Subject: Greeter robot for our visitor centres

Hello,

We run a chain of visitor centres and need a life-size humanoid upper body on a wheeled base. It plays a helmeted character who greets guests, gestures and hands over small things, mostly steered by an operator nearby. We want 20 a year. Our own technicians look after them overnight with hand tools, so a large drive must come out as a unit.

It should stand between 1.55 and 1.95 m tall and weigh no more than 140 kg. It has to pass 800 mm doorways, turn on the spot within a 1.2 m circle, and move sideways along a counter while facing the guest. Floors are indoor and level, with door sills up to 8 mm, crossed head-on. Walking pace, 1 m/s, is enough.

Each hand carries 0.5 kg at full stretch, at least 650 mm from shoulder to fingertip. To meet children and wheelchair users, the shoulders must come down by at least 400 mm with the torso upright. It should also bow.

Our fleet runs on 48 V. We expect 5 hours on a charge at an average of 250 W.

Guests will crowd round it. It must notice people on all sides at ankle height. It needs a stop button on the machine and another in the operator's hand. If power goes, neither body nor arms may drop. It must not fall over, whatever pose a control fault leaves it in. Joints and cables of body and arms must be covered.

The builder is an ordinary special-machine firm. It can call on machining, sheet metal, welding, casting, moulding, composites, printing, upholstery, electronics assembly and catalogue suppliers.

Regards,
Head of Visitor Technology

**Design reasoning**

The brief pulls two ways. A tall figure that bows and reaches wants a long, heavy base; doorways and a 1.2 m turning circle want a short one. I settle the fold of the body first, because it decides where everything else can stand.

**Getting down 400 mm**

I put the waist pitch axis 935 mm up and the column's foot at 237 mm, which leaves 698 mm. A telescopic column that drops 400 mm must close to 298 mm. Two such tubes reach only 596 mm. Three reach 698 mm with 98 mm of overlap each, and a bow of about 100 N m then puts some 1 kN on each end of a slide. It would still need a separate bow axis.

Two 300 mm links with three pitch joints do both jobs. At 75 degrees the drop is 600 × (1 − cos 75°) = 445 mm. The middle joint turns twice as far as the lower one, so the waist stays above the foot, and the waist joint turns 75 degrees to keep the torso upright.

The knee folds forward. Folded backward it would reach 290 + 69 = 359 mm behind the column, and the rear housing's panel stands at 247 mm. Moving the housing back by 130 mm would open the turning circle to about 1.17 m, with only 30 mm in hand. The price is a knee that comes about 240 mm ahead of the base's nose in a full crouch. The controller stops the lifter while the front scanner sees anyone in that strip.

**Staying upright**

The column stands 50 mm ahead of the front axle; the wheelbase is 590 mm. I estimate 85 kg for the base and 40 kg for all above it. If the base's centre lies midway between the axles, it resists tipping with 85 × 9.81 × 0.295 = 246 N m. The 12 kg battery sits low at the rear, so the true centre should be further back. A deep bow with the links in step asks about 101 N m at the lower joint, plus 20 N m for the overhang. That holds.

Out of step, the body could lean forward with an estimated 291 N m, and the base would tip. So two ball units hang 10 mm off the floor, 112 mm ahead of the front axle. About them the base resists with 339 N m and the body's weight adds 24 N m, so on paper the robot comes to rest there. The margin is thin, because by then the base has tilted 5 degrees. Among guests that is too little: a monitor apart from the control computer must cut and brake the lifter at once when its lower and middle joints leave step.

**Moving sideways**

Two driven wheels with castors cannot sidle. Steered wheels can, but need a second drive at each corner. Four 152 mm mecanum wheels do it with four drives. All four must touch the floor, so the rear pair sits on an axle that rocks 1.8 degrees each way, worth 14 mm across the 450 mm track. At 900 degrees/s the speed is 15.7 × 0.076 = 1.19 m/s. The brakes give 0.32 × 20 = 6.4 N m a wheel, or 337 N in all, which slows 125 kg at 0.27 g.

**One joint in four sizes**

Twelve axes need torque, a brake and a way through for wires. I use one construction: a frameless motor, a hollow shaft in two ball bearings, a spring-applied brake and a flat strain wave reducer whose own cross-roller bearing carries the link. The largest is 126 mm across and 129 mm long, so it lies across the column inside a sleeve 166 mm wide.

- Lifter, size 40: 178 N m rated, 400 peak. In a full crouch about 29 kg hangs 290 mm from the knee: 82 N m. The 291 N m of a fault is above rated but below peak.
- Waist pitch, size 32: 96 rated, 261 peak. I estimate 101 N m in the deepest bow with arms out. The waist turn has the same size at 100:1, rated 96; both arms stretched to one side in a bow ask 2 × 18.8 = 38 N m, and its brake holds 250.
- Shoulder, size 20: 28 rated. A 5.3 kg arm with its centre at 300 mm asks 15.6 N m, and 0.5 kg at 645 mm adds 3.2.
- Upper-arm twist and elbow, size 17: 16 rated. About 1.6 kg at 250 mm and the payload ask 5.7 N m.

Brake torque at the output is 400 N m for the lifter and waist pitch, 40 at the shoulder and 20 at the elbow, above every one of these loads.

Wrists and neck need little: about 1 N m at the wrist and 2 at the neck. They share a cluster of three bought 40 mm hollow servos, rated 3.3 N m. The second tilts a gimbal through a push rod, so all three axes meet in one point. These servos have no brakes; a braked joint of my own would be 62 mm across, too thick for a wrist.

Each hand has six self-locking worm gearmotors. One turns each knuckle, and a tendon curls the outer segments; a sixth swings the thumb. The thumb presses with 0.3 N m / 52 mm = 5.8 N. With two fingers against it and friction of 0.5 on both sides, a pinch just lifts 0.5 kg, so things near that weight belong in a closed hand.

**Making twenty**

Nothing here earns a die or an injection mould.

- The chassis is 40 × 40 × 3 steel tube, sawn and welded, with laser-cut plates.
- The links and brackets of body and arms are milled from 6061, because their seats must stay true to each other. Joint housings are turned.
- The lower link is a 12 mm plate with ribs; a bent 2 mm box closes its back against twist.
- The torso is two 4 mm plates joined by bent webs.
- Armour, hands and head frame are sintered PA12, which gives creases and screw bosses without tools.
- Most large base covers are ABS, vacuum formed to a 3 mm wall, with draft and round corners. Their lugs are bonded on.
- Cloth sleeves cover column, neck, elbows and cuffs.

**Wires, stops and senses**

Supply and CAN run from driver to driver. They cross each large joint through its hollow shaft, gripped where they enter, so they twist along the axis. Wrists and neck have short loops under their covers. The stop button and the radio stop each open both channels of a safety relay. The drives are brought to rest; after 1 s two relays in series cut their supply and the brakes close. Four laser scanners look out through the 46 mm gap between the base's two tiers. The operator sees through a stereo camera behind the visor and steers over Wi-Fi.

**Building and servicing**

Joints are built and tested on the bench. Then come chassis, wheels, battery and control computer as ballast, the lifter from the foot up, torso, arms, head, sleeves and covers. A large drive comes out by its case screws, output screws and plugs, once the cloth and shells over it are off and the link beyond it is parted. The plug on a cable through a shaft may have to come off its wires first. Opening the drive itself takes a puller.

**Check against the brief**

- Height: met, 1,750 mm. Mass: met, about 125 kg by estimate.
- Doorway: met, 580 mm over the base, 540 mm over hanging arms. Turning circle: met when standing, 1.06 m with arms hanging straight. As drawn, with the hands held forward, the knuckles sweep 1.27 m about the wheels' middle, so the controller must straighten the arms before a turn. It is missed in a full crouch, where the knee sweeps 1.41 m. The controller bars turning above 30 degrees of crouch: 2 × (345 + 300 × sin 30° + 69) = 1,128 mm. The miss stays open until the buyer says whether the robot may rise before it turns. Sideways travel: met.
- Speed: met, 1.19 m/s. Sills: the guards clear 10 mm; the climb is to be tested.
- Payload and reach: the arm reaches 765 mm, and its drives meet 0.5 kg in the palm, at 645 mm; grip is to be tested.
- Lowering: met, 445 mm. Arms cannot hang straight there: the fingertips would be at 164 mm, below the 300 mm deck, so the controller bends the elbows on the way down.
- Bow: met, up to 75 degrees when standing, but the deepest one exceeds the waist's rated torque. It may be passed through, or held on the brake. In a full crouch the waist joint is at its end, so no bow is left there.
- 48 V: met. Run time: 48 × 30 / 250 = 5.8 h with a new pack. Once it has lost more than 13% of its capacity it gives less than 5 h and must be replaced; the 250 W average is to be tested.
- Sensing on all sides: to be tested, above all at the corners.
- Operator's control: to be tested.
- Two stops: met. One is on the machine; the sender of the hand-held one is bought together with the receiver aboard.
- No drop without power: met for lifter, waist, shoulders and elbows; missed for forearm twist, wrists and neck, where hands and head may sink against gear drag. Those servos need a brake of 3.3 / 100 = 0.033 N m on the motor shaft. It may lengthen them, and two of each three lie across the wrist or neck, so their fit under the cloth is to be checked.
- Not falling over: missed until the lifter has its monitor. The guards alone hold the robot on paper, tilted 5 degrees, and that is to be tested. How the monitor reads the joints apart from their drivers, and how it cuts them without the safety relay's 1 s delay, has to be worked out. A full brake during a bow may set the guards down, so the controller bars driving while bowed. Out of step, the middle joint can also drive the body into the rear housing, and so can a waist joint that lags behind the crouch; the monitor must prevent both.
- Covered joints and cables: met with the arms hanging; missed with the arms raised, which opens the armpits. The armpit cloth must become a loose gusset, fixed as well to a round lid on the shoulder yoke that fills the torso's opening. Fixed to the torso itself, it would wind up as the shoulder pitches from −50 to 170 degrees. The gusset's cut and the lid's room beside the roll joint have to be worked out. In the deepest crouch the links press the cloth between them, so a finger could be pinched there. Pressure-sensitive strips in the fold must stop and reopen it; whether they can tell a finger from cloth is to be tested. Stopping at 71 degrees, for 600 × (1 − cos 71°) = 405 mm, would not free the cloth: the links' middles are then 2 × 150 × sin 19° = 98 mm apart, and the sleeve needs 2 × 57 = 114 mm.
- Service: drives come out as units; the time is to be tested.
- Twenty a year: met by the processes chosen.

One more limit is mine: the elbow turns 135 degrees bare, but with the forearm guard on, the controller ends it at 110.

The model that follows doesn't yet have the lifter's monitor, the brakes in the wrist and neck servos, the armpit gusset with its lid, or the pressure-sensitive strips. All four hold up its release.

design.py (build123d, millimetres) builds the pieces and their assembly, and ends with product, the parts list, where each made piece names the folder of its shop programs. Part 1 of 5:

FILE: design.py
"""Helmeted humanoid upper body on a folding lifter and a mecanum base."""
import math
from contextlib import contextmanager
from functools import cache
from types import SimpleNamespace

from build123d import *


CUT, KEEP = Mode.SUBTRACT, Mode.INTERSECT
X, Y, Z = Vector(1, 0, 0), Vector(0, 1, 0), Vector(0, 0, 1)
FAR = 2000
sin, cos, tan = (lambda degrees, f=f: f(math.radians(degrees)) for f in (math.sin, math.cos, math.tan))


def circle_of(count, diameter, start=0):
    return [(diameter / 2 * cos(start + 360 * k / count), diameter / 2 * sin(start + 360 * k / count)) for k in range(count)]


def grid(us, vs):
    return [(u, v) for u in us for v in vs]


def swapped(centres):
    return [(v, u) for u, v in centres]


def both_sides(half):
    """A symmetric outline from its points on the plus side."""
    return [*half, *((-p[0], *p[1:]) for p in half[::-1] if p[0])]


def centred(rows):
    """Rows of a symmetric body from z, half width, front, back, fullness."""
    return [(z, -half, half, *rest) for z, half, *rest in rows]


# ---------------------------------------------------------------- axes
ANKLE_Z, LIFTER_LINK = 335, 300
KNEE_Z, HIP_Z = ANKLE_Z + LIFTER_LINK, ANKLE_Z + 2 * LIFTER_LINK
SHOULDER_X, SHOULDER_Y, SHOULDER_Z = 194, 20, 1374
UPPER_ARM, FOREARM, NECK_Z = 290, 255, 1468
POSE = SimpleNamespace(pitch=11, roll=9, elbow=14, deviation=-10, finger=40, thumb=8)
WHEEL_D, WHEEL_W, WHEEL_X, AXLE_Y = 152, 50, 225, (50, 640)

# ---------------------------------------------------------------- base covers
BASE_X, NOSE_Y, TAIL_Y, NOSE_ANGLE = 290, -118, 802, 12.5
NOSE_R, TAIL_R, SEAM_Y = 48, 34, (-8, 764)
FORMED, SEAM = 3, 0.5  # wall of the formed covers; half of the gap at a seam
FLANGE_X, DRAFT = 198, 3  # inner edge of the side rails
SKIRT = [(24, 13), (34, 7), (120, 0), (132, 13)]  # height, inset
TIER_Z, NOSE_TOP, RAIL_TOP, TIER_LEAN = 178, 300, 252, 0.03
RAIL_DIP = [(50, NOSE_TOP), (110, 288), (200, 260), (250, RAIL_TOP)]  # y, top
RAMP_Y, RAMP_TOP = 60, 310
COLUMN_X, COLUMN_Y = 85, 71  # half sizes of the well round the column
HOUSING = [(0, 218, 789, 706, 692), (120, 244, 782, 692, 678), (233, 268, 776, 638, 624)]  # x, front, back, roof at front, roof at back
TOOTH_Y, TOOTH_PITCH, TOOTH_RISE, TOOTH_DEPTH, TEETH = 402, 86, 52, 16, 5
VENT_Z, VENT_FROM, VENT_TO = (402, 602), 42, 8  # ends of a vent, ahead of its tooth's tip
SCREEN_T = 2  # the screens behind the vents are stiff enough to be tumbled
NOTCH_X, NOTCH_Z, PANEL_TOP = 93, 595, 552
BAY_X, BAY_Y = 58, 590  # service bay in the roof and the back

# ---------------------------------------------------------------- body shells; rows are z, left, right, front, back, fullness
SHELL, CLOTH = 2.5, 1
HELMET = centred([(1494, 50, -88, 70, 2), (1515, 73, -101, 92, 2), (1545, 95, -111, 110, 2), (1585, 107, -117, 119, 2.05), (1625, 110, -116, 120, 2.1),
                  (1660, 106, -109, 114, 2.1), (1690, 94, -96, 100, 2.1), (1715, 74, -75, 80, 2)])
CROWN = centred([(1575, 106, -119, 119, 2.05), (1625, 112, -120, 121, 2.1), (1660, 107, -114, 113, 2.1), (1690, 95, -102, 97, 2.05), (1715, 76, -86, 76, 2),
                 (1735, 51, -60, 50, 2), (1746, 27, -33, 25, 2), (1750, 8, -11, 7, 2)])
CROWN_CREASE = 14  # each half of the crown is centred so far past the middle, where they meet in a crease
CROWN_EDGE = Plane((0, -89, 1707), x_dir=(1, 0, 0), z_dir=(0, 0, 1)).rotated((-29, 0, 0))
JAW = [(-130, 1496), (-80, 1499), (-45, 1512), (-36, 1545), (-18, 1561), (10, 1560), (36, 1538), (130, 1536)]  # y, z
VISOR = [(0, 1648), (25, 1648), (50, 1649), (70, 1648), (80, 1638), (82, 1616), (73, 1583), (52, 1547), (25, 1520), (0, 1514)]  # x, z
VISOR_SINK, VISOR_T, VISOR_RIM, VISOR_BACK = 4.2, 2, 6, -58
TORSO = centred([(1097, 113, -104, 124, 5), (1117, 116, -111, 127, 5), (1174, 124, -116, 130, 4.6), (1230, 132, -116, 133, 4.6), (1300, 141, -110, 136, 5),
                 (1356, 146, -100, 134, 5.6), (1395, 147, -89, 125, 5.6), (1428, 144, -66, 105, 4.8), (1447, 132, -40, 80, 4)])
COLLAR = centred([(1415, 98, -74, 84, 2.2), (1429, 88, -67, 77, 2.2), (1443, 76, -54, 69, 2.2), (1460, 72, -48, 66, 2.2)])
RIDGE = [(1099, -108, -25, 44, 56, 80), (1122, -115, -12, 49, 63, 86), (1174, -125, -5, 65, 85, 105), (1230, -126, 2, 70, 96, 119), (1286, -122, 5, 64, 96, 131),
         (1342, -115, 10, 64, 99, 142), (1397, -100, 22, 80, 110, 146), (1436, -79, 40, 94, 114, 141), (1459, -50, 68, 101, 116, 134),
         (1463, -20, 98, 103, 117, 132), (1452, 12, 115, 104, 117, 130)]  # z and y of the crest, lean, x of the inner edge, crest and outer edge
RIB = [(1148, -115, -5, 56, 59, 66), (1192, -120, -2, 45, 57, 76), (1248, -122, 3, 32, 52, 78), (1304, -118, 6, 29, 46, 72), (1356, -107, 12, 38, 53, 74),
       (1390, -94, 20, 59, 68, 84), (1418, -74, 35, 84, 87, 96)]
KEEL = [(1108, -109.5, -18, -30, 0, 30), (1140, -116.6, -5, -40, 0, 40), (1174, -119.4, -1, -42, 0, 42), (1230, -119.4, 2, -33, 0, 33), (1296, -113.4, 7, -27, 0, 27)]
RECESS = [(0, 1396), (62, 1388), (40, 1356), (32, 1304), (0, 1298)]  # x, z
JEWEL_W, JEWEL_H, JEWEL_RISE, LEDGE = 60, 50, 68, (17.5, 44, 58.5, 62)  # the ledge runs across the recess, on both sides of the jewel
HEM = [(-111, 1117), (-102.5, 1097)]  # y, z of the bevel along the breastplate's lower edge
RIDGE_STUDS = [((-46, 1449), 104, 97.5), ((-42, 1442), 128, 136.5)]  # y and z, root and tip in x of the round heads beside the top of each ridge
FLANK_Y = 34  # seam between the front shells and the back cover
SHOULDER_CAP = [(78, 80, 1464), (149, 76, 1460), (185, 72, 1455), (213, 65, 1447)]  # x, half depth, top
CAP_EDGE_Z = 1390
ARM_SHELL = [(-262, -48, 76, -58, 60, 2.2), (-150, -50, 64, -58, 61, 2.4), (-60, -48, 53, -60, 62, 2.8), (0, -46, 48, -61, 62, 3.1), (22, -42, 45, -59, 60, 3.1), (36, -32, 34, -52, 53, 3)]
ARMPIT_Z = (-128, -38)
ELBOW_LAND = [(-47, -214), (-39, -227), (-29, -240.5), (-14, -247.5), (1, -249), (16, -247.5), (31, -240.5), (41, -227), (49, -214)]  # y, z of the blunt edge round the shell's tip
GUARD = [(-236, -38.5, 38.5, -43, 43, 2.3), (-170, -40, 46, -47, 44, 2.3), (-90, -46, 54, -54, 48, 2.2), (-15, -48, 62, -58, 50, 2.2)]
CREASE, ARM_CREASE, GUARD_CREASE = 0.7, [(-14, 50), (2, -10), (28, -65), (52, -135), (84, -240)], [(-8, -245), (-2, -195), (22, -135), (50, -80), (72, -10)]  # x, z
ELBOW_SLEEVE = [(-404, -22, 22, -51, -5.8, 2), (-394, -22, 22, -48.6, -3.3, 2), (-378, -33, 42, -56, 13, 2.4), (-362, -35, 44, -55, 20, 2.8), (-340, -42, 44, -50, 27, 3), (-318, -50, 45, -42, 35, 4.3),
                (-290, -51, 45, -39, 40, 4.8), (-262, -50, 43, -36, 36, 4.3), (-240, -45, 50, -41, 41, 2.8), (-205, -40, 56, -47, 47, 2.3),
                (-168, -41, 52, -48, 48, 2.2), (-152, -30, 32, -31, 31, 2), (-144, -22, 22, -22, 22, 2), (-130, -22, 22, -22, 22, 2)]
CUFF = centred([(-39, 28, -25.6, 39.4, 2.2), (-34, 28, -26.5, 38.5, 2.2), (-22, 33, -32, 38, 2.5), (0, 34, -38, 38, 2.8), (12, 35, -39, 39, 2.6), (19, 37.5, -42, 42, 2.3)])
NECK = centred([(1436, 32.1, -37, 37, 5), (1446, 32.1, -37, 37, 5), (1457, 37, -38, 38, 3.2), (1490, 37, -38, 38, 2.6), (1512, 33.9, -33.9, 33.9, 2), (1524, 33.9, -33.9, 33.9, 2)])
NECK_BOSS = (16, 4)  # radius and rise; it is pressed into the cloth over the roll axis
COLUMN = centred([(266, 83, -69, 69, 6), (280, 83, -69, 69, 6), (300, 83, -69, 69, 6), (360, 82, -69, 69, 5), (490, 81, -57, 57, 5), (510, 81, -57, 57, 5), (530, 81, -57, 57, 5),
                  (600, 83, -69, 69, 5.5), (670, 83, -69, 69, 5.5), (750, 81, -58, 58, 5), (770, 81, -58, 58, 5), (790, 81, -58, 58, 5), (850, 88, -63, 63, 5), (894, 91, -65, 65, 5), (965, 95, -67, 67, 5),
                  (982, 101, -70, 70, 6), (994, 101, -70, 70, 6), (1004, 101, -70, 70, 6), (1016, 86, -68, 68, 5), (1045, 78, -68, 68, 5), (1066, 83, -70, 70, 5), (1086, 83, -70, 70, 5)])
COLUMN_SECTIONS, WAISTBAND = {"foot": (266, 510), "knee": (510, 770), "hip": (770, 994), "waist": (994, 1086)}, 894  # one over each joint
SLEEVE_PADS = COLUMN_SECTIONS["knee"]
COLUMN_FOLDS = [(405, -12, -90, 6), (440, -10, -40, 5), (475, 14, -100, 6), (560, 25, -20, 3), (640, 22, -110, 4), (672, 10, -60, 4), (728, 20, -50, 4), (800, 12, -110, 5),
                (835, 24, -40, 4), (862, -14, -100, 4), (WAISTBAND, 0, -90, 2), (WAISTBAND, 0, 0, 2), (955, 4, -80, 5)]  # height, slant, bearing, rise
ELBOW_FOLDS = [(-322, 14, -90, 2), (-292, 16, -110, 3), (-268, 12, -70, 3), (-250, -8, -90, 4), (-232, 12, -60, 4), (-212, 20, -100, 3), (-190, 22, -80, 3)]

# ---------------------------------------------------------------- strain wave joints; z = 0 is the seat of the case, the output faces +z
PITCH = {2.5: 0.45, 3: 0.5, 4: 0.7, 5: 0.8, 6: 1, 8: 1.25, 10: 1.5}  # ISO 261
CLEAR = {2.5: 2.9, 3: 3.4, 4: 4.5, 5: 5.5, 6: 6.6, 8: 9}  # ISO 273, medium
COUNTERBORE = {2.5: 5.2, 3: 6.2, 4: 7.6, 5: 9.5, 8: 14}
SLIP, BOND, LEAD_IN, BOARD_T = 0.04, 0.06, 0.5, 1.6  # play of a pilot and of a bonded seat
WAVE_FIT = 0.015  # a wave generator's bore is N6 to ISO 286, so much under its journal
BEARINGS, BEARING_FLANGE = {"F684": (4, 9, 4), "6802": (15, 24, 5), "6805": (25, 37, 7)}, (10.3, 1)  # ISO 15
DOWEL, DOWEL_L, DOWEL_OUT, DOWEL_PLAY = 3, 8, 3.5, 0.1  # ISO 2338 m6 in a reamed H7 hole; the mating hole is drilled larger by the play
CAP_GRIP = 3.9


def joint_size(**sizes):
    """The sizes of a joint, with the levels that follow from its stack."""
    j = SimpleNamespace(**sizes)
    j.journal, j.seat, j.width = BEARINGS[j.bearing]
    j.out_z, j.flange, j.gear_z = j.ring + 1, j.pilot - 8, -j.race - j.gear
    j.stator_z = j.gear_z - 1 - j.width
    j.shield_z = j.stator_z - j.stack - 0.5
    j.rear_z, j.brake_z = j.shield_z - 3, j.shield_z - j.width - 1
    j.magnet_z = j.brake_z - j.brake_l
    j.board_z = j.magnet_z - 6.5
    j.end_z = j.board_z - BOARD_T - j.cap_h
    j.case_holes, j.out_holes = circle_of(j.case_n, j.case_pcd, 180 / j.case_n), circle_of(j.out_n, j.out_pcd, 180 / j.out_n)
    j.cap_holes, j.shield_holes, j.brake_holes = circle_of(3, j.cap_pcd, 60), circle_of(3, j.shield_pcd), circle_of(2, j.brake_d - 6)
    j.lead_holes, j.dowel = circle_of(2, j.cup - 7, 90), (-j.out_pcd / 2, 0)
    return j


ARM_JOINT = dict(family="Arm", case_m=3, case_n=6, case_grip=3, out_m=4, spigot=18, bearing="6802", tube=10, bore=11, bush=6, stator=50, air_gap=30, brake_d=37, cup=49, shield_pcd=55.5,
                 board=62, board_hole=8, cap_m=2.5, cap_pcd=55, cap_h=9.4, plug=17.4)
LIFTER_JOINT = dict(family="Lifter", ring=12, case_m=5, out_m=8, out_l=35, spigot=36, bearing="6805", tube=16, bore=18, bush=8, brake_d=70, brake_l=14, cup=84,
                    board=102, board_hole=12, cap_m=3, cap_pcd=94, cap_h=13.4, plug=27.8, rear=32)
JOINT = {17: joint_size(od=62, case_pcd=56, case_l=30, pilot=48, ring=6, out_pcd=27, out_n=4, out_l=16, race=13, gear=9, teeth=43, stack=14, brake_l=7, rear=17, **ARM_JOINT),
         20: joint_size(od=70, case_pcd=63, case_l=35, pilot=54, ring=8, out_pcd=34, out_n=6, out_l=20, race=16, gear=10, teeth=51, stack=18, brake_l=10, rear=20, **ARM_JOINT),
         32: joint_size(od=112, case_pcd=102, case_n=8, case_grip=6, case_l=55, pilot=88, out_pcd=57, out_n=6, race=22, gear=18, teeth=81, stator=85, air_gap=53, stack=24, shield_pcd=93, **LIFTER_JOINT),
         40: joint_size(od=126, case_pcd=117, case_n=10, case_grip=7, case_l=65, pilot=104, out_pcd=72, out_n=6, race=26, gear=22, teeth=102, stator=104, air_gap=66, stack=16, shield_pcd=115,
                        **LIFTER_JOINT)}  # rear names the size whose brake and wire tube it takes
# Size, ratio, rated and peak N m of the flat CSD-2UH type. Size 40 would bear 206 and 453, which is more than its motor gives
REDUCERS = {"17": (17, 100, 16, 37), "20": (20, 100, 28, 57), "32": (32, 160, 96, 261), "32 waist": (32, 100, 96, 233), "40": (40, 160, 178, 400)}

# ---------------------------------------------------------------- links; an angle has one leg across x and one across z: inner face, outer face, radius
ANGLE = {"hip": ((37, 49, 58), (78, 93, 42), 84), "shoulder": ((33.5, 41.5, 36.5), (50, 58, 24), 48), "upper arm": ((42.5, 52.5, 24), (119, 127, 33), 48),
         "elbow": ((26, 32, 33), (72, 79, 29), 58), "forearm": ((33, 40, 20), (72, 79, 29), 36), "tool": ((21, 26, 13), (31, 36, 20), 26)}  # and the corner's width
LIFTER_X, LINK_HALF = ANGLE["hip"][0][0], 42
THIGH_X = (LIFTER_X + JOINT[32].out_z, 73)
THIGH_FLOOR, THIGH_WAY, KNEE_R, LID_T, LID_SCREWS = 10, 36, 48, 2, grid((-35, 35), (45, 95, 150, 205, 255))
SHIN_R, SHIN_RIB, SHIN_RIB_X, SHIN_RIB_END = 66, 8, 7, 55  # radius of the ends; thickness, crest and distance from each axis of the two ribs
SHIN_BOX, SHIN_BOX_X, SHIN_BOX_SCREWS = (75, 225), -24, (90, 150, 210)
FOOT_T, FOOT_GRIP, FOOT_SCREWS, FOOT_DOWEL, FOOT_DOWELS = 28, 24, grid((-36, -2, 32), (-32, 32)), 6, grid((-36, 32), (0,))
TUBE_OD, TUBE_BORE, TUBE_FLANGE, TUBE_PILOT, TUBE_END = 42, 36, 58, 40, 6
TUBE_HOLES, TIE_HOLES, ELBOW_RIB = circle_of(4, 50, 45), grid((-6.5, 6.5), (-39,)), 4
WAIST_Z = HIP_Z + ANGLE["hip"][1][1] + JOINT[32].out_z
SHOULDER_SEAT = SHOULDER_X - ANGLE["shoulder"][1][1] - JOINT[20].out_z
SHELL_SCREWS = grid((-13, 13), (-60,)) + grid((-13, 13), (-98,))  # on the upper-arm bracket
YOKE_SCREWS, CAP_LUG_T, STOP_BOSSES = grid((-14, 14), (-41,)), 15, [(10, 36), (-6.5, 27)]
SHELL_SEAM, SHELL_POSTS, SHELL_WELLS = 20, [(44, -45), (53, -148), (-40, -138)], (33, 33, 34)  # from these y on, each screw's well is open to the side
WELL_D, WELL_WALL, YOKE_NOTCH = 4.8, 1.2, (32, 14)  # the notch's y and its corner radius

# ---------------------------------------------------------------- wrist and neck; the three axes meet at the origin
SERVO_D, SERVO_L, SERVO_OUT, SERVO_BORE, SERVO_SOCKET = 40, 36, 39, 7, 8
SERVO_PCD, SERVO_PILOT, SERVO_PIN = 17, 10, 2
SERVO_REAR, SERVO_FRONT = circle_of(4, 31, 45), circle_of(4, SERVO_PCD, 45)
FORK_X, FORK_TOP, EAR_R, EAR_SEAT, EAR_RECESS, PITCH_SERVO_Z = (26.2, 31.2), (86, 92), 8, 27.2, 11, 56
GIMBAL_X, CRANK, ROD_T, ROD_EYE, ROD_SHOULDER, TRUNNION_HOLE = 26, 16, 2.5, 4.05, 3, 3.98
CLUSTER_L, TOOL_Z = FORK_TOP[1] + SERVO_OUT, ANGLE["tool"][1][1]
TOOL_HOLES, TOOL_PILOT = circle_of(4, 31.5, 45), 20  # circle and pilot of ISO 9409-1-31.5
INSERT_HOLE = (4, 5)  # across and deep, for an M3 x 4 heat-set insert
GUARD_SCREWS, GUARD_POSTS, GUARD_WELLS = (24, 89), [(-34, -120), (43, -120), (-33, -218), (34, -218)], (23, 17, 14, 14)

# ---------------------------------------------------------------- hand; x is the back of the hand, -y the thumb's side
PALM = [(-121, -10, 12, -42, 42, 4), (-108, -13, 16, -45, 45, 3.6), (-85, -17, 19, -44, 44, 3.2), (-60, -24, 23, -38, 37, 2.8), (-44, -27, 27, -31, 31, 2.2), (-36, -27, 27, -31, 31, 2.2)]
KNUCKLES = [(-31.5, -118), (-10.5, -121), (10.5, -118), (31.5, -112)]  # y, z
PHALANX = {"proximal": 46, "middle": 28, "tip": 25, "thumb": 27}
KNUCKLE_R, KNUCKLE_BOSS, FINGER_R, TONGUE, FINGER_GAP, FINGER_PIN, TENDON_R = 9.8, (14, 10), 8.8, 3, 0.4, 2, 5
CURL = (0.6, 0.4)  # turn of the outer joints for one of the knuckle while nothing is held; the tendon sets only their sum
THUMB_CURL = (0.88,)  # its one outer joint gives back all the tendon that the knuckle winds up
GEARBOX_R, GEARBOX_Y, GEARMOTOR_L, FINGER_HUB, FINGER_BUSH = 6, (-7, 3), 32, (7, 5), (5, 2)
TENDON_Y, HEEL, THUMB_ANCHOR, HOLLOW_Z = 1.6, 2.5, 24, -95
THUMB_ROOT, THUMB_TILT, METACARPAL = (-11, -21, -52), 55, 44
HAND_BOARD, HAND_BOARD_Z, HAND_BOARD_X = (46, 32), -59, 7.5
HAND_INLET, HAND_SOCKETS = (0, 11.4), [*((x, -12.6, 0) for x in (-15.6, -5.2, 5.2, 15.6)), (-19.6, 1, 270), (19.6, 1, 90)]
HAND_BOARD_HOLES, HAND_BACK_SCREWS = [(-12, 13), (12, 13)], [(-21, -100), (20, -98.5)]

# ---------------------------------------------------------------- torso and head frames
FRAME_Y, FRAME_T, SHELF_T = 58, 4, 8
SHELF_Z = NECK_Z - CLUSTER_L
WAIST_SCREWS, SHELF_SCREWS = grid((-32, 32), (WAIST_Z - 6,)), grid((-14, 14), (SHELF_Z - SHELF_T / 2,))
SHOULDER_SCREWS = grid((-SHOULDER_SEAT - 4, SHOULDER_SEAT + 4), (SHOULDER_Z - 32, SHOULDER_Z - 14, SHOULDER_Z + 4))
BREAST_POSTS, SIDE_POSTS, BACK_POSTS = [(0, 1178), (-45, 1295), (45, 1295)], [(80, 1200), (84, 1290)], grid((-74, 74), (1165, 1318))
CAP_POSTS, HOOP_SCREWS = [(92, 48), (114, 48)], grid((-24, 24), (1077,))
HUB_BOARD, HUB_Z, STANDOFF = (96, 64), 1240, 8
HUB_HOLES, VISION_HOLES, SPEAKER_HOLES = grid((-43, 43), (-27, 27)), grid((-58, 58), (-40, 40)), grid((-22, 22), (0,))
HUB_PLUGS = {"J1": (-22, -18), "J2": (-26, 18), "J3": (26, 18), "J4": (0, 18), "J5": (24, -12)}
SPEAKER_Z = 1135
WEB_X, WEB_T, WEB_TONGUE, WEB_Z, WEB_WINDOWS = 68, 2, 36, (1135, 1325), grid((0,), (1170, 1268))  # the webs close the frame into a box
WEB_SCREWS, TONGUE_SCREWS = grid((58,), (1150, 1312)), grid((-24, 24), (WAIST_Z - 6,))
NAPE_Y, HEAD_SHELF_Z, HEAD_SCREWS, CROWN_SCREWS = 106, 1585, grid((-36, 36), (4,)), grid((-25, 25), (1577,))
EYE_Z, EYE_BASE, EYE_WALL, EYE_SCREWS = 1615, 65, -42, grid((-15, 15), (0,))

# ---------------------------------------------------------------- chassis and what it carries
TUBE, TUBE_WALL, TUBE_R, RAIL_X, RAIL_Y, RAIL_Z = 40, 3, 4, 235, (-28, 740), 205
CROSS_Y = (-8, *AXLE_Y, 694)
DECK_Z, DECK_T, BELLY_Z, BELLY_T, PAD_T = RAIL_Z + TUBE / 2, 6, 32, 4, 12
DECK_TOP, PAD_TOP, BELLY_TOP, UNDER_FRAME = DECK_Z + DECK_T, DECK_Z + PAD_T, BELLY_Z + BELLY_T, RAIL_Z - TUBE / 2
MOTOR_X, MOTOR_PLATE, MOTOR_HOLES = 184, 10, circle_of(4, 52, 45)
PIVOT_Z, PIVOT_BUSH, BEAM_W, LUG_T, BUFFER_X, BUFFER_H, ROCK = 145, 16, 30, 5, 150, 15, 1.8
REAR_PLATE, POST_D = (PIVOT_Z + 25, TUBE + 4), 20
POSTS, DECK_SCREWS, SKIRT_HOOP_SCREWS = grid((-130, 130), (CROSS_Y[0], CROSS_Y[-1])), grid((-RAIL_X, RAIL_X), (10, 360, 720)), grid((-92, 92), (20,))
DECK_LUGS, SKIRT_LUGS, LUG_X, DECK_LUG_REACH, DECK_LUG_T, LUG_REACH = (140, 600), (140, 540, 740), 150, 100, 7, 42
RAMP_POSTS, RAMP_PEG, RAMP_SCREWS, RAMP_PILLAR = [(120, 95), (160, 220)], 6, grid((65,), (82, 200)), 60
APRON_SCREWS, APRON_GAP = (20, 300, 700), (246, 176)  # beyond this x and under this z the apron is cut away, for the scanners and to let the wheels off
SCANNER_Z, SCANNER_REACH, SCANNER_HOLES, SCANNER_SCREWS = 103, 42, [(-18, -18), (18, 18)], grid((-16, 16), (RAIL_Z,))
SIDE_SCANNER_Y, SIDE_SCANNER_REACH, SCANNER_T = 380, 34, 3
TIP_GUARD, TIP_ARM_T, TIP_BALL_H = (75, -62), 12, 22  # the balls stand 10 mm off the floor, ahead of the front wheels
BATTERY, RACK_Y, RACK_X, RACK_TOP = (260, 190, 170), 600, 160, 505
BATTERY_HOLES, RACK_SCREWS = grid((-140, 140), (-70, 70)), grid((-174, 174), (RACK_Y - 85, RACK_Y + 75))
FAN_Z, FAN_HOLES, COMPUTER_HOLES = 455, grid((-35.75, 35.75), (-35.75, 35.75))[::3], grid((-108, 108), (-50, 50))
POWER_BOARD, POWER_Y, POWER_HOLES = (180, 120), 375, grid((-84, 0, 84), (-54, 54))
POWER_PLUGS = {"J1": (-46, 48), "J2": (30, -48), "J3": (-30, -48), "J4": (20, 48), "J5": (-20, 48), "J6": (70, -26), "J7": (76, 30), "J8": (42, 48), "J9": (-68, 48),
               "J10": (64, 48), "J11": (-56, -36), "J12": (-82, -6), "J13": (-62, -51)}
CONVERTER_AT, CONVERTER_HOLES = (170, 400), grid((0,), (-48, 48))
SAFETY_AT, SAFETY_RELAY, SAFETY_HOLES = (-165, 402), (45, 98, 120), grid((0,), (-56, 56))
RADIO_AT, RADIO, RADIO_HOLES = (-150, 300), (60, 40, 30), grid((0,), (-26, 26))
PANEL_Y, SERVICE_Y, SERVICE_TOP = 247, 760, 672
PANEL_SCREWS, SERVICE_SCREWS = grid((-80, 80), (PANEL_Y + 14,)), grid((-50, 50), (SERVICE_Y - 14,))
PANEL_UNITS = {"Emergency stop button": (0, 640), "Reset button": (-19, 575), "Brake release button": (19, 575), "Main switch": (0, 460), "Charge socket": (0, 330)}  # x, z
CHOPPER_Y, CHOPPER_HOLES = 680, grid((0,), (-58, 58))
CABLE_SLOTS, SLOT, GROMMET, GROMMET_AT, TIE_MOUNT = [(0, 285), (0, 470)], (70, 11, 10), 14, (20, BAY_Y + 8), (9.5, 4)
CLINCH_HOLE, RIVET_NUTS = 5.4, {4: (6.1, 9.5), 5: (7.1, 10.5)}  # hole and length as set
HOUSING_SCREWS = {"front": grid((78,), (330, 470)), "rear": grid((45,), (340, 540))}

# Bent strips: the axis of their bends, from, to, thickness, middle line. The inner radius is one and a half thicknesses.
STRIP = {"apron": ("z", 90, 220, 2, [(35, -65), (256, -36), (256, 750), (35, 750)]),
         "scanner": ("x", -28, 28, SCANNER_T, [(-SCANNER_T / 2, RAIL_Z + 14), (-SCANNER_T / 2, SCANNER_Z - SCANNER_T / 2), (-SCANNER_REACH - 26, SCANNER_Z - SCANNER_T / 2)]),
         "rack": ("y", RACK_Y - 100, RACK_Y + 100, 2, both_sides([(RACK_X + 22, DECK_TOP + 1), (RACK_X - 1, DECK_TOP + 1), (RACK_X - 1, RACK_TOP - 1)])),
         "front": ("x", -105, 105, 2, [(PANEL_Y + 24, DECK_TOP + 1), (PANEL_Y, DECK_TOP + 1), (PANEL_Y, PANEL_TOP - 1), (PANEL_Y + 24, PANEL_TOP - 1)]),
         "service": ("x", -70, 70, 2, [(SERVICE_Y - 24, DECK_TOP + 1), (SERVICE_Y - 1, DECK_TOP + 1), (SERVICE_Y - 1, SERVICE_TOP - 1), (BAY_Y - 20, SERVICE_TOP - 1)]),
         "web": ("z", WAIST_Z - 12, WEB_Z[1], WEB_T, swapped(both_sides([(FRAME_Y - WEB_T / 2, WEB_X - 17), (FRAME_Y - WEB_T / 2, WEB_X + WEB_T / 2)]))),
         "shin": ("z", *SHIN_BOX, 2, [(LIFTER_X + 12, LINK_HALF + 1), (SHIN_BOX_X, LINK_HALF + 1), (SHIN_BOX_X, -LINK_HALF - 1), (LIFTER_X + 12, -LINK_HALF - 1)])}


# ================================================================ features
def outline(points, radius=0):
    """Sketch of a polygon; a third number on a point is that corner's own radius."""
    with BuildSketch() as sketch:
        Polygon(*(p[:2] for p in points), align=None)
        for r in sorted({(*p, radius)[2] for p in points} - {0}):
            fillet([v for v in sketch.vertices() if any((*p, radius)[2] == r and math.dist(p[:2], (v.X, v.Y)) < 1e-4 for p in points)], r)
    return sketch.face()


def oblong(u0, u1, v0, v1, radius=0):
    return outline([(u0, v0), (u1, v0), (u1, v1), (u0, v1)], radius)


def disc(diameter, u=0, v=0):
    return Face(Wire.make_circle(diameter / 2, Plane((u, v, 0))))


def hexagon(flats):
    return outline(circle_of(6, flats / cos(30)))


def curved(curve, corners=()):
    """Sketch bounded by a spline, and closed by straight lines over the corners."""
    with BuildSketch() as sketch:
        with BuildLine():
            Spline(*curve, periodic=not corners)
            if corners:
                Polyline(curve[-1], *corners, curve[0])
        make_face()
    return sketch.face()


def pad(sketches, axis, start, end, mode=Mode.ADD):
    """Extrudes sketches along "x" (drawn in y, z), "y" (drawn in x, z) or "z" (drawn in x, y)."""
    plane, way = {"x": (Plane.YZ, X), "y": (Plane.XZ, Y), "z": (Plane.XY, Z)}[axis]
    faces = [Pos(way * start) * plane.location * s for s in (sketches if isinstance(sketches, list) else [sketches])]
    extrude(faces, abs(end - start), dir=way * (1 if end > start else -1), mode=mode)


def block(x0, x1, y0, y1, z0, z1, mode=Mode.ADD, radius=0):
    pad(oblong(x0, x1, y0, y1, radius), "z", z0, z1, mode)


def rounds(diameter, centres, axis, start, end, mode=Mode.ADD):
    pad([disc(diameter, *c) for c in centres], axis, start, end, mode)


def holes(diameter, centres, axis, start, end):
    rounds(diameter, centres, axis, start, end, CUT)


def turned(profile, mode=Mode.ADD, at=Location()):
    """Revolves a profile of (diameter, z) about z."""
    revolve(at * Plane.XZ.location * outline([(d / 2, z) for d, z in profile]), Axis.Z.located(at), mode=mode)


def mirrored(piece):
    with BuildPart() as part:
        add(piece.mirror(Plane.YZ))
    return part.part


def eased(rows, count):
    """Rows at even steps, on curves that pass through the given ones and never overshoot them."""
    steps = [math.hypot(b[0] - a[0], max(abs(v - u) for u, v in zip(a[1:5], b[1:5]))) for a, b in zip(rows, rows[1:])]
    rates = [[(v - u) / h for u, v in zip(a, b)] for a, b, h in zip(rows, rows[1:], steps)]
    slopes = [rates[0], *([2 * p * q / (p + q) if p * q > 0 else 0 for p, q in zip(a, b)] for a, b in zip(rates, rates[1:])), rates[-1]]
    out = []
    for i in range(count):
        s, k = i * sum(steps) / (count - 1), 0
        while k < len(steps) - 1 and s > steps[k]:
            s, k = s - steps[k], k + 1
        t, h = s / steps[k], steps[k]
        out.append([(1 + 2 * t) * (1 - t) ** 2 * a + t * (1 - t) ** 2 * h * p + t * t * (3 - 2 * t) * b + t * t * (t - 1) * h * q
                    for a, b, p, q in zip(rows[k], rows[k + 1], slopes[k], slopes[k + 1])])
    return out


def section(z, x0, x1, y0, y1, fullness, count=32):
    """A closed outline at height z: fullness 2 is an ellipse, 6 nearly square."""
    points = []
    for k in range(count):
        angle = 93 + 360 * k / count
        c, s = cos(angle), sin(angle)
        reach = (abs(c) ** fullness + abs(s) ** fullness) ** (-1 / fullness)
        points.append(Vector((x0 + x1) / 2 + (x1 - x0) / 2 * reach * c, (y0 + y1) / 2 + (y1 - y0) / 2 * reach * s, z))
    return Wire([Edge.make_spline(points, periodic=True, parameters=list(range(count + 1)))])


def skin(rows, wall=0, low=-1, high=-1, count=16):
    """A smooth solid along z through the rows. With a wall it is the room inside, which stops short of the ends by low and high."""
    rows = eased(rows, count)
    if wall:
        near = [(rows[max(k - 1, 0)], rows[min(k + 1, count - 1)]) for k in range(count)]
        leans = [[math.atan2(b[i] - a[i], b[0] - a[0]) * (-1) ** i for i in range(1, 5)] for a, b in near]
        inner = [[r[0] + wall * sum(map(math.sin, lean)) / 4, *r[1:]] for r, lean in zip(rows, leans)]
        inner[0][0], inner[-1][0] = rows[0][0] + low, rows[-1][0] - high
        for row, outer, lean in zip(inner, rows, leans):
            for i in range(1, 5):
                row[i] -= (-1) ** i * (wall - (row[0] - outer[0]) * math.sin(lean[i - 1])) / math.cos(lean[i - 1])
        rows = inner
    return Solid.make_loft([section(*row) for row in rows])


def ridge(rows, side, fall, depth, wall=0):
    """A creased band along the chest; fall is how far its inner and outer edges lie behind the crest."""
    wires = []
    for z, y, lean, inner, crest, outer in eased(rows, 14)[bool(wall):14 - 3 * bool(wall)]:
        corners = [(inner + wall, depth + wall), (inner + wall, fall[0] + wall), (crest, wall), (outer - wall, fall[1] + wall), (outer - wall - 3, depth + wall)]
        wires.append(Wire.make_polygon([(side * x, y + back * cos(lean), z - back * sin(lean)) for x, back in corners]))
    return Solid.make_loft(wires)


def facing(at, z, x=None):
    """The place at a point whose z looks along a direction."""
    return Plane(at, z_dir=z, x_dir=x).location


def spots(centres, axis, level, way=1, frame=Location()):
    """Places on holes that run along an axis; their z looks the given way along it."""
    point = {"x": lambda u, v: (level, u, v), "y": lambda u, v: (u, level, v), "z": lambda u, v: (u, v, level)}[axis]
    return [frame * facing(point(*c), {"x": X, "y": Y, "z": Z}[axis] * way, Y if axis == "x" else X) for c in centres]


def shifted(centres, u=0, v=0):
    return [(a + u, b + v) for a, b in centres]


def tapped(size, centres, axis, start, end):
    """Blind threads, drilled three pitches deeper."""
    holes(size, centres, axis, start, end)
    holes(size - PITCH[size], centres, axis, end, end + math.copysign(3 * PITCH[size], end - start))


def lobe(radius, reach, width, turn=0):
    """Sketch of a disc that runs out on tangents to a straight end, toward -v."""
    half = width / 2
    angle = math.degrees(math.atan2(-reach, half) + math.acos(radius / math.hypot(reach, half)))
    u, v = radius * cos(angle), radius * sin(angle)
    with BuildSketch() as sketch:
        with BuildLine():
            ThreePointArc((u, v), (0, radius), (-u, v))
            Polyline((-u, v), (-half, -reach), (half, -reach), (u, v))
        make_face()
    return sketch.face().rotate(Axis.Z, turn)


def flatted(diameter, flat):
    """Sketch of a D: a circle with a flat that far from its centre."""
    return (disc(diameter) & oblong(-diameter, flat, -diameter, diameter)).face()


def strip(name):
    axis, start, end, thickness, line = STRIP[name]
    points = [Vector(*p) for p in line]
    ways = [(b - a).normalized() for a, b in zip(points, points[1:])]
    sides = []
    for side in (1, -1):
        corners = []
        for k, point in enumerate(points):
            before, after = ways[max(k - 1, 0)], ways[min(k, len(ways) - 1)]
            corner = point + Z.cross(before + after) * (side * thickness / 2 / (1 + before.dot(after)))
            corners.append((corner.X, corner.Y, 0 if before is after else thickness * (1.5 if before.cross(after).Z * side > 0 else 2.5)))
        sides += corners[::side]
    pad(outline(sides), axis, start, end)


def capsule(top, bottom, length, at=Location()):
    """A cone between two balls, from the origin down z."""
    lean = math.degrees(math.asin((top - bottom) / length))
    with BuildSketch(Plane.XZ, mode=Mode.PRIVATE) as sketch:
        with BuildLine():
            upper = CenterArc((0, 0), top, 90, -90 - lean)
            lower = CenterArc((0, -length), bottom, -lean, lean - 90)
            Line(upper @ 1, lower @ 0)
            Line(lower @ 1, upper @ 0)
        make_face()
    revolve(at * Rot(0, 0, 140) * sketch.sketch, Axis.Z.located(at))


def posts(centres, axis, start, end, within, diameter=10, pilot=2.8, depth=11):
    """Screw bosses that stand on the inside of a shell."""
    with BuildPart(mode=Mode.PRIVATE) as bosses:
        rounds(diameter, centres, axis, start, end)
        add(within, mode=KEEP)
    add(bosses.part)
    holes(pilot, centres, axis, start, start + math.copysign(depth, end - start))


# ================================================================ base covers
def base_plan(inset, way):
    """From the seam, the sides draw in by the draft toward the nose (way 1) or the tail (-1)."""
    nose, side = NOSE_Y + inset / cos(NOSE_ANGLE), lambda y: BASE_X - inset + way * (y - SEAM_Y[way < 0]) * tan(DRAFT)
    corner = side(nose) / (1 - way * tan(DRAFT) * tan(NOSE_ANGLE))
    return outline(both_sides([(0, nose, 30 - inset), (corner, nose + corner * tan(NOSE_ANGLE), NOSE_R - inset), (side(TAIL_Y - inset), TAIL_Y - inset, TAIL_R - inset)]))


def tier_levels(top):
    return [(TIER_Z, 9), (TIER_Z + 10, 0), (top - 12, (top - 12 - TIER_Z - 10) * TIER_LEAN), (top, 16)]


def inner_levels(levels, below, above=0):
    """The inside of a tier's wall, run on past its rims."""
    (z0, i0), (z1, i1), (z2, i2), (z3, i3) = levels
    slope = (i0 - i1) / (z1 - z0)
    return [(z0 - below, i0 + below * slope + FORMED * math.hypot(1, slope)), (z1 + 1, i1 + FORMED), (z2 - 1.2, i2 + FORMED), (z3 + above, i3 + above * (i3 - i2) / (z3 - z2) + 1.45 * FORMED)]


def tier(levels, lid=None, way=1):
    """One tier of the base as a solid; a lid falls by the draft toward the nose (way 1) or the tail (-1)."""
    with BuildPart() as part:
        loft([Pos(0, 0, z) * base_plan(inset, way) for z, inset in levels], ruled=True)
        if lid:
            split(bisect_by=Plane((0, SEAM_Y[way < 0], lid), z_dir=(0, -way * sin(DRAFT), cos(DRAFT))), keep=Keep.BOTTOM)
    return part.part


def make_skirt_cap(way):
    with BuildPart() as part:
        add(tier(SKIRT, way=way))
        add(tier(inner_levels(SKIRT, 1), way=way), mode=CUT)
        block(-FAR, FAR, SEAM_Y[way < 0] - way * SEAM, -way * FAR, 0, FAR, KEEP)
    return part.part


def make_deck_cap(way):
    top = NOSE_TOP if way > 0 else RAIL_TOP
    with BuildPart() as part:
        add(tier(tier_levels(top), top, way))
        add(tier(inner_levels(tier_levels(top), 1), top - FORMED, way), mode=CUT)
        block(-FAR, FAR, SEAM_Y[way < 0] - way * SEAM, -way * FAR, 0, FAR, KEEP)
        block(-COLUMN_X, COLUMN_X, -COLUMN_Y, COLUMN_Y, top - 10, FAR, CUT, 10)
    return part.part


def make_skirt_side():
    with BuildPart() as part:
        pad(outline([(BASE_X - inset, z) for z, inset in SKIRT + inner_levels(SKIRT, 0)[::-1]]), "y", SEAM_Y[0] + SEAM, SEAM_Y[1] - SEAM)
    return part.part


def rail_body(inside, past=0):
    faces = []
    for y, top in [(SEAM_Y[0] + SEAM - past, NOSE_TOP), *RAIL_DIP, (SEAM_Y[1] - SEAM + past, RAIL_TOP)]:
        levels = tier_levels(top)
        if inside:
            levels = [*inner_levels(levels, past)[:3], (top - FORMED, levels[3][1] + 1.2)]
        wall = [(BASE_X - inset, z) for z, inset in levels]
        edge = FLANGE_X - past
        faces.append(Pos(0, y, 0) * Plane.XZ.location * outline([*wall, (edge, wall[-1][1] + (wall[-1][0] - edge) * tan(DRAFT)), (edge, wall[0][1] - past)]))
    with BuildPart() as part:
        loft(faces, ruled=True)
    return part.part


def make_deck_rail():
    with BuildPart() as part:
        add(rail_body(False))
        add(rail_body(True, 1), mode=CUT)
    return part.part


def housing_front(x):
    (x0, y0, *_), (x1, y1, *_) = HOUSING[0], HOUSING[-1]
    return y0 + (y1 - y0) * (x - x0) / (x1 - x0)


def housing_back(x):
    (x0, _, y0, *_), (x1, _, y1, *_) = HOUSING[0], HOUSING[-1]
    return y0 + (y1 - y0) * (x - x0) / (x1 - x0)


def ramp_top(y):
    return NOSE_TOP + (RAMP_TOP - NOSE_TOP) * (y - RAMP_Y) / (housing_front(FLANGE_X) - RAMP_Y)


def make_ramp():
    x, y, z = FLANGE_X - 2 * SEAM, SEAM_Y[0] + SEAM, RAIL_TOP
    with BuildPart() as part:
        for wall, mode in ((0, Mode.ADD), (SHELL, CUT)):
            with BuildPart(mode=mode):
                pad(outline([(y - wall, z - wall), (y - wall, NOSE_TOP - wall), (RAMP_Y, NOSE_TOP - wall), (housing_front(x), RAMP_TOP - wall), (housing_front(x), z - wall)]), "x", 0.2 + wall, x - wall)
                split(bisect_by=Plane((x, 0, NOSE_TOP + 1), z_dir=X + Z).offset(-wall), keep=Keep.BOTTOM)  # bevel along its rising side
        pad(outline([(0, housing_front(0) - 1), (BASE_X, housing_front(BASE_X) - 1), (0, FAR)]), "z", 0, FAR, CUT)
        block(-COLUMN_X, COLUMN_X, -COLUMN_Y, COLUMN_Y, 0, FAR, CUT, 10)
        for x, y in RAMP_POSTS:  # their pegs stand in the deck plate
            under = ramp_top(y) - 1.5
            turned([(0, DECK_Z + 0.5), (RAMP_PEG - 2, DECK_Z + 0.5), (RAMP_PEG, DECK_Z + 1.5), (RAMP_PEG, DECK_TOP), (12, DECK_TOP), (12, under), (0, under)], at=Pos(x, y))
        for x, y in RAMP_SCREWS:
            rounds(11, [(x, y)], "z", DECK_TOP + RAMP_PILLAR, ramp_top(y + 8))
        holes(CLEAR[4], RAMP_SCREWS, "z", DECK_TOP, FAR)
    return part.part


@cache
def housing_body(wall):
    """Half of the rear housing as a solid, run on past its middle and its foot."""
    (x0, _, back0, roof0, rear0), (x1, _, _, roof1, _), (x2, _, _, roof2, _) = HOUSING
    past, side = 40, x2 - wall
    teeth = [(side - depth, TOOTH_Y + k * TOOTH_PITCH - ahead) for k in range(TEETH) for depth, ahead in ((TOOTH_DEPTH, TOOTH_RISE), (0, 0))]
    back = lambda x: housing_back(x) - wall
    plan = [(-past, housing_front(-past) + wall, 0), (side - 2, housing_front(side - 2) + wall, 12 - wall),
            *((x, y, 8 - wall if k % 2 else 5 + wall) for k, (x, y) in enumerate(teeth)), (side - 6, back(side - 6), 14 - wall), (-past, back(-past), 0)]
    crown, eaves = (roof0 - roof1) / x1, (roof1 - roof2) / (x2 - x1)
    front = [(-past, 150, 0), (x2 + 10, 200, 0), (x2 + 10, roof2 - 10 * eaves - 1.13 * wall, 0), (x1 - 0.3 * wall, roof1 - wall, 150 - wall), (-past, roof0 + past * crown - wall, 0)]
    with BuildPart() as part:
        pad(outline(plan), "z", 0, FAR)
        extrude(Pos(0, 150, 0) * Plane.XZ.location * outline(front), 700, dir=(0, back0 - 150, rear0 - roof0), mode=KEEP)
        fillet([e for e in part.edges() if e.bounding_box().min.Z > VENT_Z[1] and e.center().X > 1 - past and (e.length < 300)], 7 - wall)
    return part.part


def vent_place(k):
    """The inside of a tooth's face, behind the middle of its vent."""
    ahead = (VENT_FROM + VENT_TO) / 2
    return (HOUSING[-1][0] - FORMED - TOOTH_DEPTH * ahead / TOOTH_RISE, TOOTH_Y + k * TOOTH_PITCH - ahead, sum(VENT_Z) / 2), (-TOOTH_RISE, TOOTH_DEPTH, 0)


def make_vent_screen():
    half = (VENT_Z[1] - VENT_Z[0]) / 2
    with BuildPart() as part:
        block(-half - 8, half + 8, -21, 21, 0, SCREEN_T, radius=2)
        pad([oblong(way * 2, way * (half - 3), v - 2, v + 2, 1.5) for way in (1, -1) for v in (-9, 0, 9)], "z", 0, SCREEN_T, CUT)
    return part.part


def housing_openings():
    """The vents, the notch behind the column, and the service bay."""
    with BuildPart(mode=Mode.PRIVATE) as part:
        pad([oblong(TOOTH_Y + k * TOOTH_PITCH - VENT_FROM, TOOTH_Y + k * TOOTH_PITCH - VENT_TO, *VENT_Z, 4.5) for k in range(TEETH)], "x", 210, FAR)
        pad(oblong(-NOTCH_X, NOTCH_X, 0, NOTCH_Z, 18), "y", 0, 250)
        block(-BAY_X, BAY_X, BAY_Y, FAR, 0, FAR, radius=18)
    return sorted(part.solids(), key=lambda s: (s.center().X < 1, s.center().Y))


def make_housing():
    with BuildPart() as part:
        add(housing_body(0))
        add(housing_body(FORMED), mode=CUT)
        block(SEAM, FAR, 0, FAR, RAIL_TOP + 4.5, FAR, KEEP)
        add(housing_openings(), mode=CUT)
    return part.part


# ================================================================ head shells
def visor_outline(grow):
    middle = (VISOR[0][1] + VISOR[-1][1]) / 2 + 10
    points = both_sides([(x * (1 + grow / 75), middle + (z - middle) * (1 + grow / 66)) for x, z in VISOR])
    return Face(Wire([Edge.make_spline([*points, points[0]], tangents=[X, X])]))


def make_helmet():
    with BuildPart() as part:
        add(skin(HELMET))
        with BuildPart(mode=CUT):  # sunk rim round the visor
            pad(visor_outline(VISOR_RIM), "y", -150, -30)
            add(skin(HELMET, 1.8), mode=CUT)
        add(skin(HELMET, VISOR_SINK - 0.2), mode=CUT)
        split(bisect_by=CROWN_EDGE, keep=Keep.BOTTOM)
        pad(outline([(*JAW[0], 0), *JAW[1:-1], (*JAW[-1], 0), (JAW[-1][0], 1400, 0), (JAW[0][0], 1400, 0)], 14), "x", -150, 150, CUT)
        pad(visor_outline(0), "y", -150, -30, CUT)
        with BuildPart():  # ribbed bridge that lies on the head frame
            block(-150, 150, -8, 22, HEAD_SHELF_Z + 4, HEAD_SHELF_Z + 8)
            block(-150, 150, 19, 22, HEAD_SHELF_Z + 8, HEAD_SHELF_Z + 20)
            add(skin(HELMET, 2), mode=KEEP)
        holes(3.9, HEAD_SCREWS, "z", HEAD_SHELF_Z, HEAD_SHELF_Z + 8)
        posts(CROWN_SCREWS, "y", NAPE_Y, 130, skin(HELMET, 2), 12, 3.9, 30)
        holes(7.5, CROWN_SCREWS, "y", NAPE_Y + 4, 130)
    return part.part


def make_crown():
    half = [(z, left - 2 * CROWN_CREASE, *rest) for z, left, *rest in CROWN]
    with BuildPart() as part:
        add(skin(half))
        add(skin(half, 4.5, high=4.5), mode=CUT)
        split(bisect_by=CROWN_EDGE, keep=Keep.TOP)
        split(bisect_by=Plane.YZ, keep=Keep.TOP)
        mirror(about=Plane.YZ)
        with BuildPart():  # lugs behind the nape
            for x, z in CROWN_SCREWS:
                pad(outline([(NAPE_Y - 11, z - 6), (NAPE_Y, z - 6), (NAPE_Y, z + 26), (130, z + 26), (130, z + 40), (NAPE_Y - 11, z + 40)]), "x", x - 5, x + 5)
            add(skin([(1560, *CROWN[0][1:]), *CROWN[1:]], 2, high=2), mode=KEEP)
        holes(2.8, CROWN_SCREWS, "y", NAPE_Y - 11, NAPE_Y)
    return part.part


def make_visor():
    with BuildPart() as part:
        add(skin(HELMET, VISOR_SINK))
        add(skin(HELMET, VISOR_SINK + VISOR_T, -2, -2), mode=CUT)
        block(-150, 150, -150, VISOR_BACK, VISOR[-1][1] - 4, VISOR[0][1] + 8, KEEP)
    return part.part


# ================================================================ torso shells
@cache
def torso_body(wall=0):
    return skin(TORSO, wall, high=wall)


@cache
def torso_shell():
    with BuildPart() as part:
        add(torso_body())
        add(skin(COLLAR, count=6))
        add(torso_body(SHELL + 1), mode=CUT)
        add(skin(COLLAR, SHELL, count=6), mode=CUT)
        for side in (1, -1):
            holes(102, [(SHOULDER_Y, SHOULDER_Z)], "x", side * 120, side * 160)
    return part.part


def breast_outline(grow):
    edge = [(inner - 1 + grow, z) for z, _, _, inner, *_ in eased(RIDGE[:9], 12)]
    edge = [(edge[0][0] - 2, 1085), *edge, (edge[-1][0] + 3, 1480)]
    with BuildSketch() as sketch:
        with BuildLine():
            for side in (1, -1):
                Spline(*((side * x, z) for x, z in edge))
            for x, z in (edge[0], edge[-1]):
                Line((-x, z), (x, z))
        make_face()
    return sketch.face()


RECESS_FLOOR = Plane((0, -108, RECESS[-1][1]), x_dir=(1, 0, 0), z_dir=(0, -cos(16), sin(16)))


def make_breastplate():
    with BuildPart() as part:
        add(torso_shell())
        with BuildPart():  # backing of the recess
            pad(outline(both_sides([(x * 1.1, 1350 + (z - 1350) * 1.1) for x, z in RECESS])), "y", -130, -60)
            split(bisect_by=RECESS_FLOOR.offset(-SHELL), keep=Keep.TOP)
            add(torso_body(1.5), mode=KEEP)
        with BuildPart(mode=CUT):
            pad(outline(both_sides(RECESS)), "y", -130, -60)
            split(bisect_by=RECESS_FLOOR, keep=Keep.TOP)
        for side in (1, -1):
            add(ridge(RIB, side, (6, 4), 13))
            extrude(RECESS_FLOOR.offset(-1).location * oblong(side * LEDGE[0], side * LEDGE[1], *LEDGE[2:]), 4, dir=RECESS_FLOOR.z_dir)
        add(ridge(KEEL, 1, (4.6, 4.6), 5.6))
        top, bottom = (Vector(0, *p) for p in HEM)
        split(bisect_by=Plane(top, z_dir=(top - bottom).cross(X)), keep=Keep.TOP)
        pad(breast_outline(-SEAM), "y", -200, FLANK_Y - SEAM, KEEP)
        posts(BREAST_POSTS, "y", -FRAME_Y - FRAME_T, -140, torso_body(SHELL + 0.5))
    return part.part


def make_jewel():
    corners = [(-JEWEL_W / 2, JEWEL_H / 3), (0, -JEWEL_H * 2 / 3), (JEWEL_W / 2, JEWEL_H / 3)]
    with BuildPart() as part:
        loft([Pos(0, 0, z) * outline([(x * f, y * f) for x, y in corners]) for z, f in ((0, 1), (6, 1), (7, 0.92), (7.2, 0.8), (13, 0.06))], ruled=True)
    return part.part


def make_chest_side():
    with BuildPart() as part:
        add(ridge(RIDGE, 1, (5, 13), 36))
        add(torso_body(1.5), mode=CUT)
        add(torso_shell())
        pad(breast_outline(0), "y", -200, 200, CUT)
        pad(outline([(-200, 1090), (5, 1090), (FLANK_Y - SEAM, 1125), (FLANK_Y - SEAM, 1500), (-200, 1500)]), "x", 0, 200, KEEP)
        for centre, root, tip in RIDGE_STUDS:
            high = abs(tip - root)
            turned([(0, 0), (7, 0), (7, high - 1.2), (4, high), (0, high)], at=spots([centre], "x", root, (tip - root) / high)[0])
        posts(SIDE_POSTS, "y", -FRAME_Y - FRAME_T, -140, torso_body(SHELL + 0.5))
    return part.part

def make_back_cover():
    with BuildPart() as part:
        add(torso_shell())
        pad(outline([(200, 1104), (85, 1104), (FLANK_Y + 14, 1130), (FLANK_Y + SEAM, 1250), (FLANK_Y + SEAM, 1500), (200, 1500)]), "x", -200, 200, KEEP)
        posts(BACK_POSTS, "y", FRAME_Y + FRAME_T, 150, torso_body(1.5), 14, CLEAR[4])
        holes(9.5, BACK_POSTS, "y", FRAME_Y + FRAME_T + 4, 150)
        rounds(10, both_sides(CAP_POSTS), "z", TORSO[-1][0] - 12, TORSO[-1][0] - 1)
        holes(2.8, both_sides(CAP_POSTS), "z", TORSO[-1][0] - 12, TORSO[-1][0])
        pad([oblong(-45, 45, z, z + 5, 2) for z in range(1340, 1390, 12)], "y", 100, 150, CUT)  # vents
    return part.part


def shoulder_body(wall=0):
    return Plane.YZ.location * skin([(x, SHOULDER_Y - half, SHOULDER_Y + half, 2 * CAP_EDGE_Z - 30 - top, top, 2.8) for x, half, top in SHOULDER_CAP], wall, count=6)


def make_shoulder_top():
    root, flank, seat = SHOULDER_CAP[0][0], SHOULDER_CAP[1][0] - 2 * SEAM, TORSO[-1][0]
    with BuildPart() as part:
        add(shoulder_body())
        with BuildPart(mode=CUT):
            add(shoulder_body(4))
            block(CAP_POSTS[-1][0] + 10, FAR, -FAR, FAR, 0, FAR, KEEP)
        pad(outline([(root, seat), (134, seat), (flank - 2, 1431), (flank, 1431), (flank, 1480), (root, 1480)]), "y", -100, 120, KEEP)
        block(0, flank - 8, -100, FLANK_Y - 10, 0, FAR, CUT, 6)  # the chest ridge runs over the shoulder here
        holes(3.9, CAP_POSTS, "z", 1440, 1480)
        holes(7.5, CAP_POSTS, "z", seat + 4, 1480)
    return part.part


def make_shoulder_cap():
    """It turns with the shoulder's yoke."""
    flank, (tip, _, crest), face = SHOULDER_CAP[1][0], SHOULDER_CAP[-1], ANGLE["shoulder"][0][1]
    with BuildPart() as lug:
        pad(outline([(face, -20), (face + CAP_LUG_T, -20), (face + CAP_LUG_T, 20), (80, 50), (80, 95), (face, 95)]), "x", flank - SHOULDER_X, flank - SHOULDER_X + 8)
        holes(CLEAR[3], swapped(YOKE_SCREWS), "y", face, face + CAP_LUG_T)
    with BuildPart() as part:
        add(shoulder_body())
        add(shoulder_body(4), mode=CUT)
        pad(outline([(flank, CAP_EDGE_Z + 10), (176, CAP_EDGE_Z - 4, 10), (204, 1420, 20), (tip - 1, crest), (tip - 1, 1480), (flank, 1480)]), "y", -100, 120, KEEP)
        with BuildPart():
            add(Pos(SHOULDER_X, SHOULDER_Y, SHOULDER_Z) * Rot(-POSE.pitch, 0, 0) * lug.part)
            add(shoulder_body(2), mode=KEEP)
    return part.part


# ================================================================ arm shells and cloth
def crease(line, core):
    """Steps a shell's outer side down along a curve."""
    with BuildPart(mode=Mode.PRIVATE) as field:
        pad(curved(line, [(100, line[-1][1]), (100, line[0][1])]), "y", -100, 100)
        add(core, mode=CUT)
    add(field.part, mode=CUT)


def seam_bosses(centres, seam):
    pad([oblong(x - math.copysign(4, x), 2 * x, z - 4, z + 4) for x, z in centres], "y", seam - 9, seam + 4)
    rounds(WELL_D + 2 * WELL_WALL, centres, "y", seam + 4, 100)


def seam_half(centres, seam, way, wells):
    """Keeps one side of a seam. The screws go in from the back, down wells that open to the side before their wall runs thin."""
    block(-FAR, FAR, seam, way * FAR, -FAR, FAR, KEEP)
    if way < 0:
        holes(1.7, centres, "y", seam - 8, seam)
    else:
        holes(2.5, centres, "y", seam, seam + 4)
        r = WELL_D / 2
        with BuildPart(mode=Mode.PRIVATE) as room:
            rounds(WELL_D, centres, "y", seam + 4, 100)
            for (x, z), y in zip(centres, wells):
                pad(outline([(y, z - r, 2), (100, z - r), (100, z + r), (y, z + r, 2)]), "x", x, 2 * x)
        add(room.part, mode=CUT)


def make_arm_shell(way):
    """The front (way -1) or back (1) part of an upper arm's shell."""
    with BuildPart() as part:
        add(skin(ARM_SHELL))
        add(skin(ARM_SHELL, SHELL), mode=CUT)
        crease(ARM_CREASE, skin(ARM_SHELL, CREASE))
        pad(curved([(-4, -4), (8, -35), (9, -70), (-8, -103), (-60, -125)], [(-60, 60), (30, 60), (22, 36), (8, 20)]), "y", -100, 0, CUT)  # armpit
        pad(curved([(-4, -4), (-2, -35), (-3, -70), (-16, -103), (-60, -125)], [(-60, 60), (30, 60), (22, 36), (8, 20)]), "y", 0, 100, CUT)
        pad(curved([(-60, -168), (-5, -164), (30, -179), (55, -221), (84, -258)], [(100, -258), (100, -280), (-60, -280)]), "y", -100, 100, CUT)  # elbow
        pad(curved(ELBOW_LAND, [(ELBOW_LAND[-1][0], -280), (ELBOW_LAND[0][0], -280)]), "x", 0, 100, CUT)
        extrude(Face(section(*ARM_SHELL[-1])).moved(Pos(0.5, 0)), 4, both=True, mode=CUT)  # blunt rim under the shoulder cap
        back = ANGLE["upper arm"][0][1]
        centres = [c for c in SHELL_SCREWS if c[0] > 0]
        with BuildPart():  # pad on the upper-arm bracket
            block(7, 24, back, 80, centres[1][1] - 8, centres[0][1] + 8)
            seam_bosses(SHELL_POSTS, SHELL_SEAM)
            add(skin(ARM_SHELL, 1), mode=KEEP)
        y, radius = YOKE_NOTCH
        pad(outline([(y, 50), (y, 0, radius), (100, 0), (100, 50)]), "x", -10, 100, CUT)  # the yoke swings through here
        holes(CLEAR[3], centres, "y", back, 80)
        holes(6.5, centres, "y", back + 4, 80)
        seam_half(SHELL_POSTS, SHELL_SEAM, way, SHELL_WELLS)
    return part.part


def make_armpit_cloth():
    with BuildPart() as part:
        add(skin(ARM_SHELL, SHELL))
        add(skin(ARM_SHELL, SHELL + CLOTH, -2, -2), mode=CUT)
        block(-FAR, 20, -FAR, -2, *ARMPIT_Z, KEEP)
    return part.part


def make_guard(way):
    """The front (way -1) or back (1) half of a forearm guard."""
    feet = [(0, z - FOREARM) for z in GUARD_SCREWS]
    with BuildPart() as part:
        add(skin(GUARD, count=8))
        add(skin(GUARD, SHELL, count=8), mode=CUT)
        crease(GUARD_CREASE, skin(GUARD, CREASE, count=8))
        pad(curved([(-60, -99), (-25, -85), (5, -60), (30, -41), (70, -37)], [(70, 0), (-60, 0)]), "y", -100, 100, CUT)
        with BuildPart():  # screw bosses along the seam, and at the back two feet on the fork
            seam_bosses(GUARD_POSTS, 0)
            rounds(11, feet, "y", FORK_X[1], 60)
            add(skin(GUARD, 1, 0.5, count=8), mode=KEEP)
        seam_half(GUARD_POSTS, 0, way, GUARD_WELLS)
        if way > 0:
            holes(CLEAR[3], feet, "y", 0, 60)
            holes(6.5, feet, "y", FORK_X[1] + 3.5, 60)
    return part.part


SLEEVES = {"elbow": (ELBOW_SLEEVE, ELBOW_FOLDS, 48), "cuff": (CUFF, [(-12, 0, -90, 1.5)], 12), "neck": (NECK, [(1494, 0, -110, 2)], 30),
           **{name: ([row for row in COLUMN if low <= row[0] <= high], COLUMN_FOLDS, 32) for name, (low, high) in COLUMN_SECTIONS.items()}}
